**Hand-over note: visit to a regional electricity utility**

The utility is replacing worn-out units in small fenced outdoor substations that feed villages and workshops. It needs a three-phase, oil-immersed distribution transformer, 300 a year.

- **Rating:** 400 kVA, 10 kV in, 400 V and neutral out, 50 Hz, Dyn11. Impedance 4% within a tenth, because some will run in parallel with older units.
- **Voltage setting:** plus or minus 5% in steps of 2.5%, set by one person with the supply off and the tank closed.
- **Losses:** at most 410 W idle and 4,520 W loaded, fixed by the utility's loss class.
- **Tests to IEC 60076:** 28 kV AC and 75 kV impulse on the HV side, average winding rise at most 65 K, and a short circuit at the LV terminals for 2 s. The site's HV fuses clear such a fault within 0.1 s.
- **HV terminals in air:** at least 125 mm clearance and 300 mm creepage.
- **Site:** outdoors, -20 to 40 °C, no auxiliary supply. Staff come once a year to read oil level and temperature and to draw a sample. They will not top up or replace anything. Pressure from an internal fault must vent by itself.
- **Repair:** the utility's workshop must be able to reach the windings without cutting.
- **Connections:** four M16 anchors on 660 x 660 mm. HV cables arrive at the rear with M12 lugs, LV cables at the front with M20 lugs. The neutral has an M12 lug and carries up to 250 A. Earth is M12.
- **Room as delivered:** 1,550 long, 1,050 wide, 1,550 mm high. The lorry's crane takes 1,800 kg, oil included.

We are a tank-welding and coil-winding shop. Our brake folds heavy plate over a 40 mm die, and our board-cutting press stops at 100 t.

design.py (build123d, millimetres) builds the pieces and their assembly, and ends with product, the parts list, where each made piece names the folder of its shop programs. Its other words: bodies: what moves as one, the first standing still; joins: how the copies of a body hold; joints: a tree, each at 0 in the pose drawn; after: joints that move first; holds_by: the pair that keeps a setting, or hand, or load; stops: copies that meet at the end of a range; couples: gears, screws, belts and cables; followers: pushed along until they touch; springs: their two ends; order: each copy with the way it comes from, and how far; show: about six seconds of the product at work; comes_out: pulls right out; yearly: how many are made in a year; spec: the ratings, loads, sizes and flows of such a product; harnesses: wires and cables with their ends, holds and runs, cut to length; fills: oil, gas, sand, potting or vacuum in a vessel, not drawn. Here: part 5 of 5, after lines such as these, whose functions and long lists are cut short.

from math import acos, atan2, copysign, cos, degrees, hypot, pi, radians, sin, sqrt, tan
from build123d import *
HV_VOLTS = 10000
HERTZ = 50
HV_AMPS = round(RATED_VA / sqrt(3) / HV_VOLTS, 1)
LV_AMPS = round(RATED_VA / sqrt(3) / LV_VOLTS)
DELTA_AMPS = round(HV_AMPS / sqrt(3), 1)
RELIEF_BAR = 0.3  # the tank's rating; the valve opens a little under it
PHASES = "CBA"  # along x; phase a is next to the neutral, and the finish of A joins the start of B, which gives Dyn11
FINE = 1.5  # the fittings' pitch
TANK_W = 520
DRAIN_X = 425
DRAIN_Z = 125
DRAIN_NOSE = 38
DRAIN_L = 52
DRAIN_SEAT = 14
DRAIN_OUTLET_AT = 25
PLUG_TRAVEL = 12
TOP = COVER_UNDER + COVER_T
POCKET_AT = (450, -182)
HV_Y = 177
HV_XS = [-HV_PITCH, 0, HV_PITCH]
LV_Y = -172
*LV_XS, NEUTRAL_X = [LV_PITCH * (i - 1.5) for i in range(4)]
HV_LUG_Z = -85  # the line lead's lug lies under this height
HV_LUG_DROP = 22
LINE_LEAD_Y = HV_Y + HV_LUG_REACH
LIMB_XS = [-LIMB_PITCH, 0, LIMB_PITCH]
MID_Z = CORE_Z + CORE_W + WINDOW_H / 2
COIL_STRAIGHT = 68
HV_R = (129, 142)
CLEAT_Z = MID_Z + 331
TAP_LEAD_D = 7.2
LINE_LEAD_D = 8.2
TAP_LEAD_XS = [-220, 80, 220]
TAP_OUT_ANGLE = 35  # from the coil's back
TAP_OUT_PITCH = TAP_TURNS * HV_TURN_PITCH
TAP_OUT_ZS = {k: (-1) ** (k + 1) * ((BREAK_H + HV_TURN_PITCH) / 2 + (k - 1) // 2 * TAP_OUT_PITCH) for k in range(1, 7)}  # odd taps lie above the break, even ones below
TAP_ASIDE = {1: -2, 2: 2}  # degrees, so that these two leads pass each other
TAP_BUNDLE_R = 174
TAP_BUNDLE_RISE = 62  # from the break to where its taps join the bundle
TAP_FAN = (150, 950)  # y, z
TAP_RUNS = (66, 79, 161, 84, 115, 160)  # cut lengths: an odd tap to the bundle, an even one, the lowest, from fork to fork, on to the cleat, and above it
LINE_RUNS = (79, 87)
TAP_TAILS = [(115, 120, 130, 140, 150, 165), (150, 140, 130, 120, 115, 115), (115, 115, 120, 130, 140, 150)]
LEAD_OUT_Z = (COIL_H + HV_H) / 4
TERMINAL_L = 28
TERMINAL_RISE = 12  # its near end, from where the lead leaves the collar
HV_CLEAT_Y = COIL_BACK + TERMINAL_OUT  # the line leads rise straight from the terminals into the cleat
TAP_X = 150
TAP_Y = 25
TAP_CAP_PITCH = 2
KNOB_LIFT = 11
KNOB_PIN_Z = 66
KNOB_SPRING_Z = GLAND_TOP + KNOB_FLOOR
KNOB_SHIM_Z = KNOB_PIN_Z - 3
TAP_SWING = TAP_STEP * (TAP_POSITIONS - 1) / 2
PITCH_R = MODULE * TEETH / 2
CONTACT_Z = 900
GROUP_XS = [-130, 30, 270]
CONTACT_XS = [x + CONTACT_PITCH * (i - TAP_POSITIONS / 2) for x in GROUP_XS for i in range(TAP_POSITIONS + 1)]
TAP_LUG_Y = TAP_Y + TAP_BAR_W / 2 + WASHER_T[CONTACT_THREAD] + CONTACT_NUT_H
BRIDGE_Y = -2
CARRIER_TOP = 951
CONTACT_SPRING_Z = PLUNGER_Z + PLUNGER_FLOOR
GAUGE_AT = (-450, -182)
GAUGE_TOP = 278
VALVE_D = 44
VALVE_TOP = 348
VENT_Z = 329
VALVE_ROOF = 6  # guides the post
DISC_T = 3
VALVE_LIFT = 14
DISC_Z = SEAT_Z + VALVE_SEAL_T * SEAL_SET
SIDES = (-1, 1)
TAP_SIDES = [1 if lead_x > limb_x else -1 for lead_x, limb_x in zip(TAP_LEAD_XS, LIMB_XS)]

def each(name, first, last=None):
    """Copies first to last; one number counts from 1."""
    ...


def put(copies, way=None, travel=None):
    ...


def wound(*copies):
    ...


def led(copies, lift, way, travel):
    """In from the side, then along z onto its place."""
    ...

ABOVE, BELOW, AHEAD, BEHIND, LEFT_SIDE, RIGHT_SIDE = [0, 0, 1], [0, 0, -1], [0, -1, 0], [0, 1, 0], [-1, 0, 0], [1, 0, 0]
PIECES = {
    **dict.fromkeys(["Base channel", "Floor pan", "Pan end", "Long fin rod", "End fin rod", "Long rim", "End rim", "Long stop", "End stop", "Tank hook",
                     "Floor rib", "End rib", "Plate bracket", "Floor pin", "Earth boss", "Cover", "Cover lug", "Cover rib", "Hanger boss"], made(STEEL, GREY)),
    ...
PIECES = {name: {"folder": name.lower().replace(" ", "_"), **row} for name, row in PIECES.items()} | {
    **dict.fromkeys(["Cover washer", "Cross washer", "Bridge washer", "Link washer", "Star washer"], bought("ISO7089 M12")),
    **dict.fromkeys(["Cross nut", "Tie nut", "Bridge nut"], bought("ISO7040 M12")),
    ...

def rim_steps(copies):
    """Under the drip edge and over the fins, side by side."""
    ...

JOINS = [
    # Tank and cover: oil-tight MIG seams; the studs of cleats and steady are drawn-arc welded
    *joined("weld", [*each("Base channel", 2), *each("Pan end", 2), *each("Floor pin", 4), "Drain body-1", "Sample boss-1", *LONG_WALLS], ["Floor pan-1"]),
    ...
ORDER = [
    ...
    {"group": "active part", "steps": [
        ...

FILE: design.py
        put(each("Cleat washer", 5, 6), AHEAD, 30), put(each("Cleat lock nut", 2), AHEAD, 30),
        *[led(copies, -drop, BEHIND, 180) for copies, drop in ((each("Lead lug", 3), 30), (each("Lead washer", 3), 27), (each("Small spring washer", 3), 25),
                                                              (each("Lead nut", 4, 6), 23), (each("Lead thin nut", 3), 12))],
        wound(*each("Joint tape", 6)), put(each("Contact spring washer", 18), BEHIND, 30), put(each("Contact lock nut", 18), BEHIND, 30)]},
    {"group": "float", "steps": [put("Float stem-1"), put("Float-1", BELOW, 50), put("Float guide-1", ABOVE, 70), put("Indicator-1", ABOVE, 30)]},
    {"group": "valve disc", "steps": [put("Valve disc-1"), put("Valve seal-1", BELOW, 20)]},
    {"group": "gauge", "steps": [
        put("Gauge tube-1"), put("Gauge O-ring-1", BELOW, 40), put("Gauge lock ring-1", BELOW, 50), put("Gauge gasket-1", BELOW, 40),
        put("Glass seal-1", ABOVE, 110), put("@float", ABOVE, 300), put("Glass seal-2", ABOVE, 110),
        put("Sight glass-1", ABOVE, 110), put("Glass seal-3", ABOVE, 20), put("Gauge head-1", ABOVE, 40)]},
    {"group": "drain plug", "steps": [put("Drain plug-1"), put("Drain seal-1", BEHIND, 20)]},
    {"group": "knob", "steps": [put("Tap knob-1"), put("Index pin-1", BELOW, 30)]},
    put("@tank"), put("@drain plug", AHEAD, 60), put("Drain cap-1", AHEAD, 80), put("Sample seal-1", AHEAD, 20), put("Sample valve-1", AHEAD, 40), put("Earth washer-1", RIGHT_SIDE, 30), put("Earth bolt-1", RIGHT_SIDE, 40),
    put("Cover gasket-1", ABOVE, 30), put(each("Cover spacer", 30), ABOVE, 30), put(each("Floor buffer", 4), ABOVE, 950), put("@active part", ABOVE, 950),
    put(each("Cover washer", 30), ABOVE, 30), put(each("Cover bolt", 30), ABOVE, 60), *rim_steps(each("Cover washer", 31, 60)), *rim_steps(each("Cover nut", 30)),
    put("@knob", ABOVE, 60), put("Knob spring-1", ABOVE, 40), put("Knob shim-1", ABOVE, 30), put("Knob pin-1", RIGHT_SIDE, 40),
    put("Tap cap gasket-1", ABOVE, 90), put("Tap cap-1", ABOVE, 90),
    put("@gauge", ABOVE, 40), put("@valve disc", ABOVE, 30), put("Valve spring-1", ABOVE, 50),
    put("Valve housing-1", ABOVE, 50),
    put("Pocket gasket-1", ABOVE, 20), put("Thermometer pocket-1", ABOVE, 130), put("Pocket cap-1", ABOVE, 30),
    put("Rating plate-1", AHEAD, 30), put(each("Plate rivet", 4), AHEAD, 20),
]


# Fuses, arresters and the fence round the bare terminals belong to the substation.
# Supply: 10 kV, 23.1 A at each HV stem. A line lead takes it to a corner of the delta; 13.3 A flows through each HV winding,
# out by one tap lead, across the contact ring and back by the next. Output: 400 V, 577 A, from each foil through riser, link, flexible and stem.
# Odd pins tap the winding before its break and even pins after it, 30 turns apart: from pins 1-2 to 5-6 the ring leaves 1272 to 1152 turns in circuit.
def tap_harness(i):
    limb_x, lead_x, side, taps = LIMB_XS[i], TAP_LEAD_XS[i], TAP_SIDES[i], sorted(TAP_OUT_ZS)
    odd, even, lowest, trunk, to_cleat, to_fan = TAP_RUNS

    def outward(aside=0):
        return [side * sin(radians(TAP_OUT_ANGLE + aside)), cos(radians(TAP_OUT_ANGLE + aside))]

    def by_coil(radius, height, aside=0):
        x, y = outward(aside)
        return [limb_x + radius * x, COIL_STRAIGHT / 2 + radius * y, MID_Z + height]

    turns = {f"turn{k}": {"on": f"HV winding-{i + 1}", "by": "solder", "at": by_coil(HV_R[1], z, TAP_ASIDE.get(k, 0)), "out": [*outward(TAP_ASIDE.get(k, 0)), 0.7]}
             for k, z in TAP_OUT_ZS.items()}
    pins = {f"pin{k}": {"on": f"Contact pin-{len(taps) * i + k}", "by": "ring M6", "at": [CONTACT_XS[len(taps) * i + k - 1], TAP_LUG_Y, CONTACT_Z], "out": ABOVE, "row": BEHIND}
            for k in taps}
    forks = {f"fork{row + 2}": {"at": by_coil(TAP_BUNDLE_R, row * TAP_OUT_PITCH + TAP_BUNDLE_RISE), "along": ABOVE} for row in range(-1, 3)}
    return {"name": f"Tap leads {PHASES[i]}", "after": "@cover", "ends": turns | pins,
            "holds": {**forks, "cleat": {"by": "HV cleat-1", "at": [lead_x, HV_CLEAT_Y, CLEAT_Z], "along": ABOVE},
                      "fan": {"at": [(2 * lead_x + GROUP_XS[i]) / 3, *TAP_FAN], "along": AHEAD}},
            "runs": [["turn6", lowest, "fork1"], ["turn4", even, "fork1"], ["turn2", even, "fork2"], ["turn1", odd, "fork2"], ["turn3", odd, "fork3"], ["turn5", odd, "fork4"],
                     {"via": ["fork1", trunk, "fork2", trunk, "fork3", trunk, "fork4"], "cover": "ties"}, ["fork4", to_cleat, "cleat", to_fan, "fan"],
                     *[["fan", length, pin] for length, pin in zip(TAP_TAILS[i], pins)]],
            "cables": [{"kind": "1x6 brown paper-wrapped cable", "d": TAP_LEAD_D, "from": f"turn{k}", "to": f"pin{k}",
                        "cores": [[f"{PHASES[i]} tap {k}", "1", "1", "brown", DELTA_AMPS]]} for k in taps]}


def line_harness(i):
    return {"name": f"Line lead {PHASES[i]}", "after": f"Lead lug-{i + 1}",
            "ends": {"stem": {"on": f"Lead lug-{i + 1}", "by": "solder", "at": [HV_XS[i], LINE_LEAD_Y, TOP + HV_LUG_Z - HV_LUG_DROP], "out": BELOW},
                     "delta": {"on": f"Coil terminal-{i + 4}", "by": "solder",
                               "at": [LIMB_XS[i], HV_CLEAT_Y, MID_Z + LEAD_OUT_Z + TERMINAL_RISE + TERMINAL_L], "out": ABOVE}},
            "holds": {"cleat": {"by": "HV cleat-1", "at": [HV_XS[i], HV_CLEAT_Y, CLEAT_Z], "along": ABOVE}},
            "runs": [["delta", LINE_RUNS[0], "cleat", LINE_RUNS[1], "stem"]],
            "cables": [{"kind": "1x10 brown paper-wrapped cable", "d": LINE_LEAD_D, "from": "delta", "to": "stem", "cores": [[f"Line {PHASES[i]}", "1", "1", "brown", HV_AMPS]]}]}


def unscrewed(lift, pitch):
    return 360 * lift / pitch


CAP_OFF = unscrewed(110, TAP_CAP_PITCH)
DRAIN_CAP_OFF = unscrewed(90, FINE)
POCKET_CAP_OFF = unscrewed(30, FINE)
PLUG_OPEN = unscrewed(PLUG_TRAVEL, FINE)
TAP_AXIS, DRAIN_AXIS = [TAP_X, TAP_Y, TOP], [DRAIN_X, -TANK_W / 2, DRAIN_Z]
RACK_STROKE = PITCH_R * radians(TAP_SWING)

product = {
    "name": "Oil-immersed distribution transformer, 400 kVA",
    "yearly": 300,
    "pieces": PIECES,
    "bodies": {
        "tank": ["Floor pan-1"], "tap cap": ["Tap cap-1"],
        "tap shaft": ["Tap shaft-1", *each("Shaft O-ring", 2), "Pinion-1", "Pinion pin-1", "Knob pin-1", "Knob shim-1", "Knob spring-1"],
        "tap knob": ["Tap knob-1", "Index pin-1"],
        "rack": ["Rack-1", *each("Carrier", 3), *each("Rack screw", 6), *each("Contact spring", 3)],
        **{f"contact {i}": [f"Plunger-{i}", f"Ring axle-{i}", f"Contact ring-{i}"] for i in (1, 2, 3)},
        "valve disc": ["Valve disc-1", "Valve seal-1"],
        "drain plug": ["Drain plug-1", "Drain seal-1"], "drain cap": ["Drain cap-1"], "pocket cap": ["Pocket cap-1"],
    },
    "joins": JOINS,
    "joints": [
        {"name": "tap cap", "type": "screw", "on": "tank", "moves": "tap cap", "at": TAP_AXIS, "axis": ABOVE,
         "pitch": TAP_CAP_PITCH, "range": [0, CAP_OFF], "comes_out": True},
        {"name": "tap", "type": "hinge", "on": "tank", "moves": "tap shaft", "at": TAP_AXIS, "axis": ABOVE, "range": [-TAP_SWING, TAP_SWING],
         "after": {"tap cap": CAP_OFF, "knob lift": KNOB_LIFT}, "holds_by": ["Index pin-1", "Tap gland-1"]},
        {"name": "knob lift", "type": "slide", "on": "tap shaft", "moves": "tap knob",
         "at": [TAP_X, TAP_Y, TOP + KNOB_PIN_Z], "axis": ABOVE, "range": [0, KNOB_LIFT],
         "after": {"tap cap": CAP_OFF}},
        {"name": "rack", "type": "slide", "on": "tank", "moves": "rack", "at": [GROUP_XS[1], TAP_Y, CONTACT_Z],
         "axis": RIGHT_SIDE, "range": [-RACK_STROKE, RACK_STROKE]},
        *[{"name": f"contact {i}", "type": "slide", "on": "rack", "moves": f"contact {i}", "at": [x, BRIDGE_Y, CONTACT_SPRING_Z], "axis": ABOVE, "range": [0, 3]}
          for i, x in enumerate(GROUP_XS, 1)],
        # The tank's pressure lifts the relief valve
        {"name": "relief", "type": "slide", "on": "tank", "moves": "valve disc", "at": [*GAUGE_AT, TOP + VALVE_TOP], "axis": ABOVE, "range": [0, VALVE_LIFT],
         "holds_by": "load"},
        {"name": "drain cap", "type": "screw", "on": "tank", "moves": "drain cap", "at": DRAIN_AXIS,
         "axis": AHEAD, "pitch": FINE, "range": [0, DRAIN_CAP_OFF], "comes_out": True},
        {"name": "drain", "type": "screw", "on": "tank", "moves": "drain plug", "at": DRAIN_AXIS, "axis": AHEAD,
         "pitch": FINE, "range": [0, unscrewed(DRAIN_L - DRAIN_SEAT + 4, FINE)],
         "after": {"drain cap": DRAIN_CAP_OFF}, "comes_out": True},
        {"name": "pocket cap", "type": "screw", "on": "tank", "moves": "pocket cap", "at": [*POCKET_AT, TOP],
         "axis": ABOVE, "pitch": FINE, "range": [0, POCKET_CAP_OFF], "comes_out": True},
    ],
    "stops": [
        *[{"joint": "tap", "at": s * TAP_SWING, "between": ["Index pin-1", "Tap gland-1"]} for s in SIDES],
        {"joint": "knob lift", "at": 0, "between": ["Tap knob-1", "Tap gland-1"]}, {"joint": "knob lift", "at": KNOB_LIFT, "between": ["Tap knob-1", "Knob pin-1"]},
        {"joint": "relief", "at": 0, "between": ["Valve seal-1", "Gauge head-1"]},
        {"joint": "relief", "at": VALVE_LIFT, "between": ["Valve disc-1", "Valve housing-1"]},
        {"joint": "drain", "at": 0, "between": ["Drain plug-1", "Drain body-1"]},
    ],
    "couples": [{"follows": "rack", "drive": "tap", "ratio": radians(PITCH_R), "between": ["Rack-1", "Pinion-1"]}],
    "followers": [{"joint": f"contact {i}", "between": [f"Contact ring-{i}", *each("Contact pin", 6 * i - 5, 6 * i)], "toward": -1} for i in (1, 2, 3)],
    "springs": [
        *[{"copy": f"Contact spring-{i}", "from": [f"contact {i}", [x, BRIDGE_Y, CONTACT_SPRING_Z]], "to": ["rack", [x, BRIDGE_Y, CARRIER_TOP]]}
          for i, x in enumerate(GROUP_XS, 1)],
        {"copy": "Knob spring-1", "from": ["tap knob", [TAP_X, TAP_Y, TOP + KNOB_SPRING_Z]], "to": ["tap shaft", [TAP_X, TAP_Y, TOP + KNOB_SHIM_Z]]},
        {"copy": "Valve spring-1", "from": ["valve disc", [*GAUGE_AT, TOP + DISC_Z + DISC_T]], "to": ["tank", [*GAUGE_AT, TOP + VALVE_TOP - VALVE_ROOF]]},
    ],
    "harnesses": [harness(i) for harness in (tap_harness, line_harness) for i in range(3)],
    "order": ORDER,
    "show": [
        {"move": {"tap cap": CAP_OFF, "drain cap": DRAIN_CAP_OFF, "pocket cap": POCKET_CAP_OFF}, "seconds": 1.2},
        {"move": {"knob lift": KNOB_LIFT, "drain": PLUG_OPEN}, "seconds": 0.4},
        {"move": {"tap": TAP_SWING}, "seconds": 0.9},
        {"move": {"tap": -TAP_SWING, "drain": 0, "relief": VALVE_LIFT}, "seconds": 1.5},
        {"move": {"tap": 0, "relief": 0}, "seconds": 0.9},
        {"move": {"knob lift": 0}, "seconds": 0.3},
        {"move": {"tap cap": 0, "drain cap": 0, "pocket cap": 0}, "seconds": 1.2},
    ],

    "fills": [{"in": "Floor pan-1", "of": "mineral oil", "litres": 343}],
    "spec": {
        "size": [1400, 940, 1355],
        "grams": 1500000,
        "volts": HV_VOLTS, "amps": LV_AMPS, "hz": HERTZ, "ka": 14.4, "bil_kv": 75, "watts_lost": 4930, "cooling": "ONAN",
        # A hook takes a quarter of the filled unit, a lug half of the cover with core and coils; the knob runs at 1.8 N m in oil, and its stops bear a hand's full torque
        "loads": [{"on": "Tank hook-1", "newtons": 4000, "way": ABOVE}, {"on": "Cover lug-1", "newtons": 5100, "way": ABOVE},
                  {"joint": "tap", "newton_metres": 8}, {"in": "Floor pan-1", "bar": RELIEF_BAR}],
        "work": [{"drive": "tap", "by": "hand", "out": "rack", "travel": round(2 * RACK_STROKE), "newtons": 140}],
        "flows": [
            {"of": "oil", "bar": RELIEF_BAR, "in": [DRAIN_X, 2 - TANK_W / 2, DRAIN_Z], "out": [DRAIN_X, -TANK_W / 2 - DRAIN_OUTLET_AT, DRAIN_Z - DRAIN_NOSE / 2 + 3],
             "open": {"drain cap": DRAIN_CAP_OFF, "drain": PLUG_OPEN}, "shut": {"drain cap": DRAIN_CAP_OFF, "drain": 0}, "bore": 8},
            {"of": "oil", "bar": RELIEF_BAR, "in": [*GAUGE_AT, TOP + GAUGE_TOP + 10], "out": [GAUGE_AT[0], GAUGE_AT[1] - VALVE_D / 2 + 2, TOP + VENT_Z],
             "open": {"relief": VALVE_LIFT}, "shut": {"relief": 0}},
        ],
        "mates": [
            ["Cover-1", "tank hole 1/630", [LV_XS[0], LV_Y, TOP], ABOVE], ["Cover-1", "tank hole 1/630", [NEUTRAL_X, LV_Y, TOP], ABOVE],
            ["Cover-1", "tank hole 24/250", [0, HV_Y, TOP], ABOVE],
            ["LV porcelain-1", "bushing 1/630"], ["HV porcelain-2", "bushing 24/250"],
            ["HV stem-2", "stud M12"],
        ],
    },
}
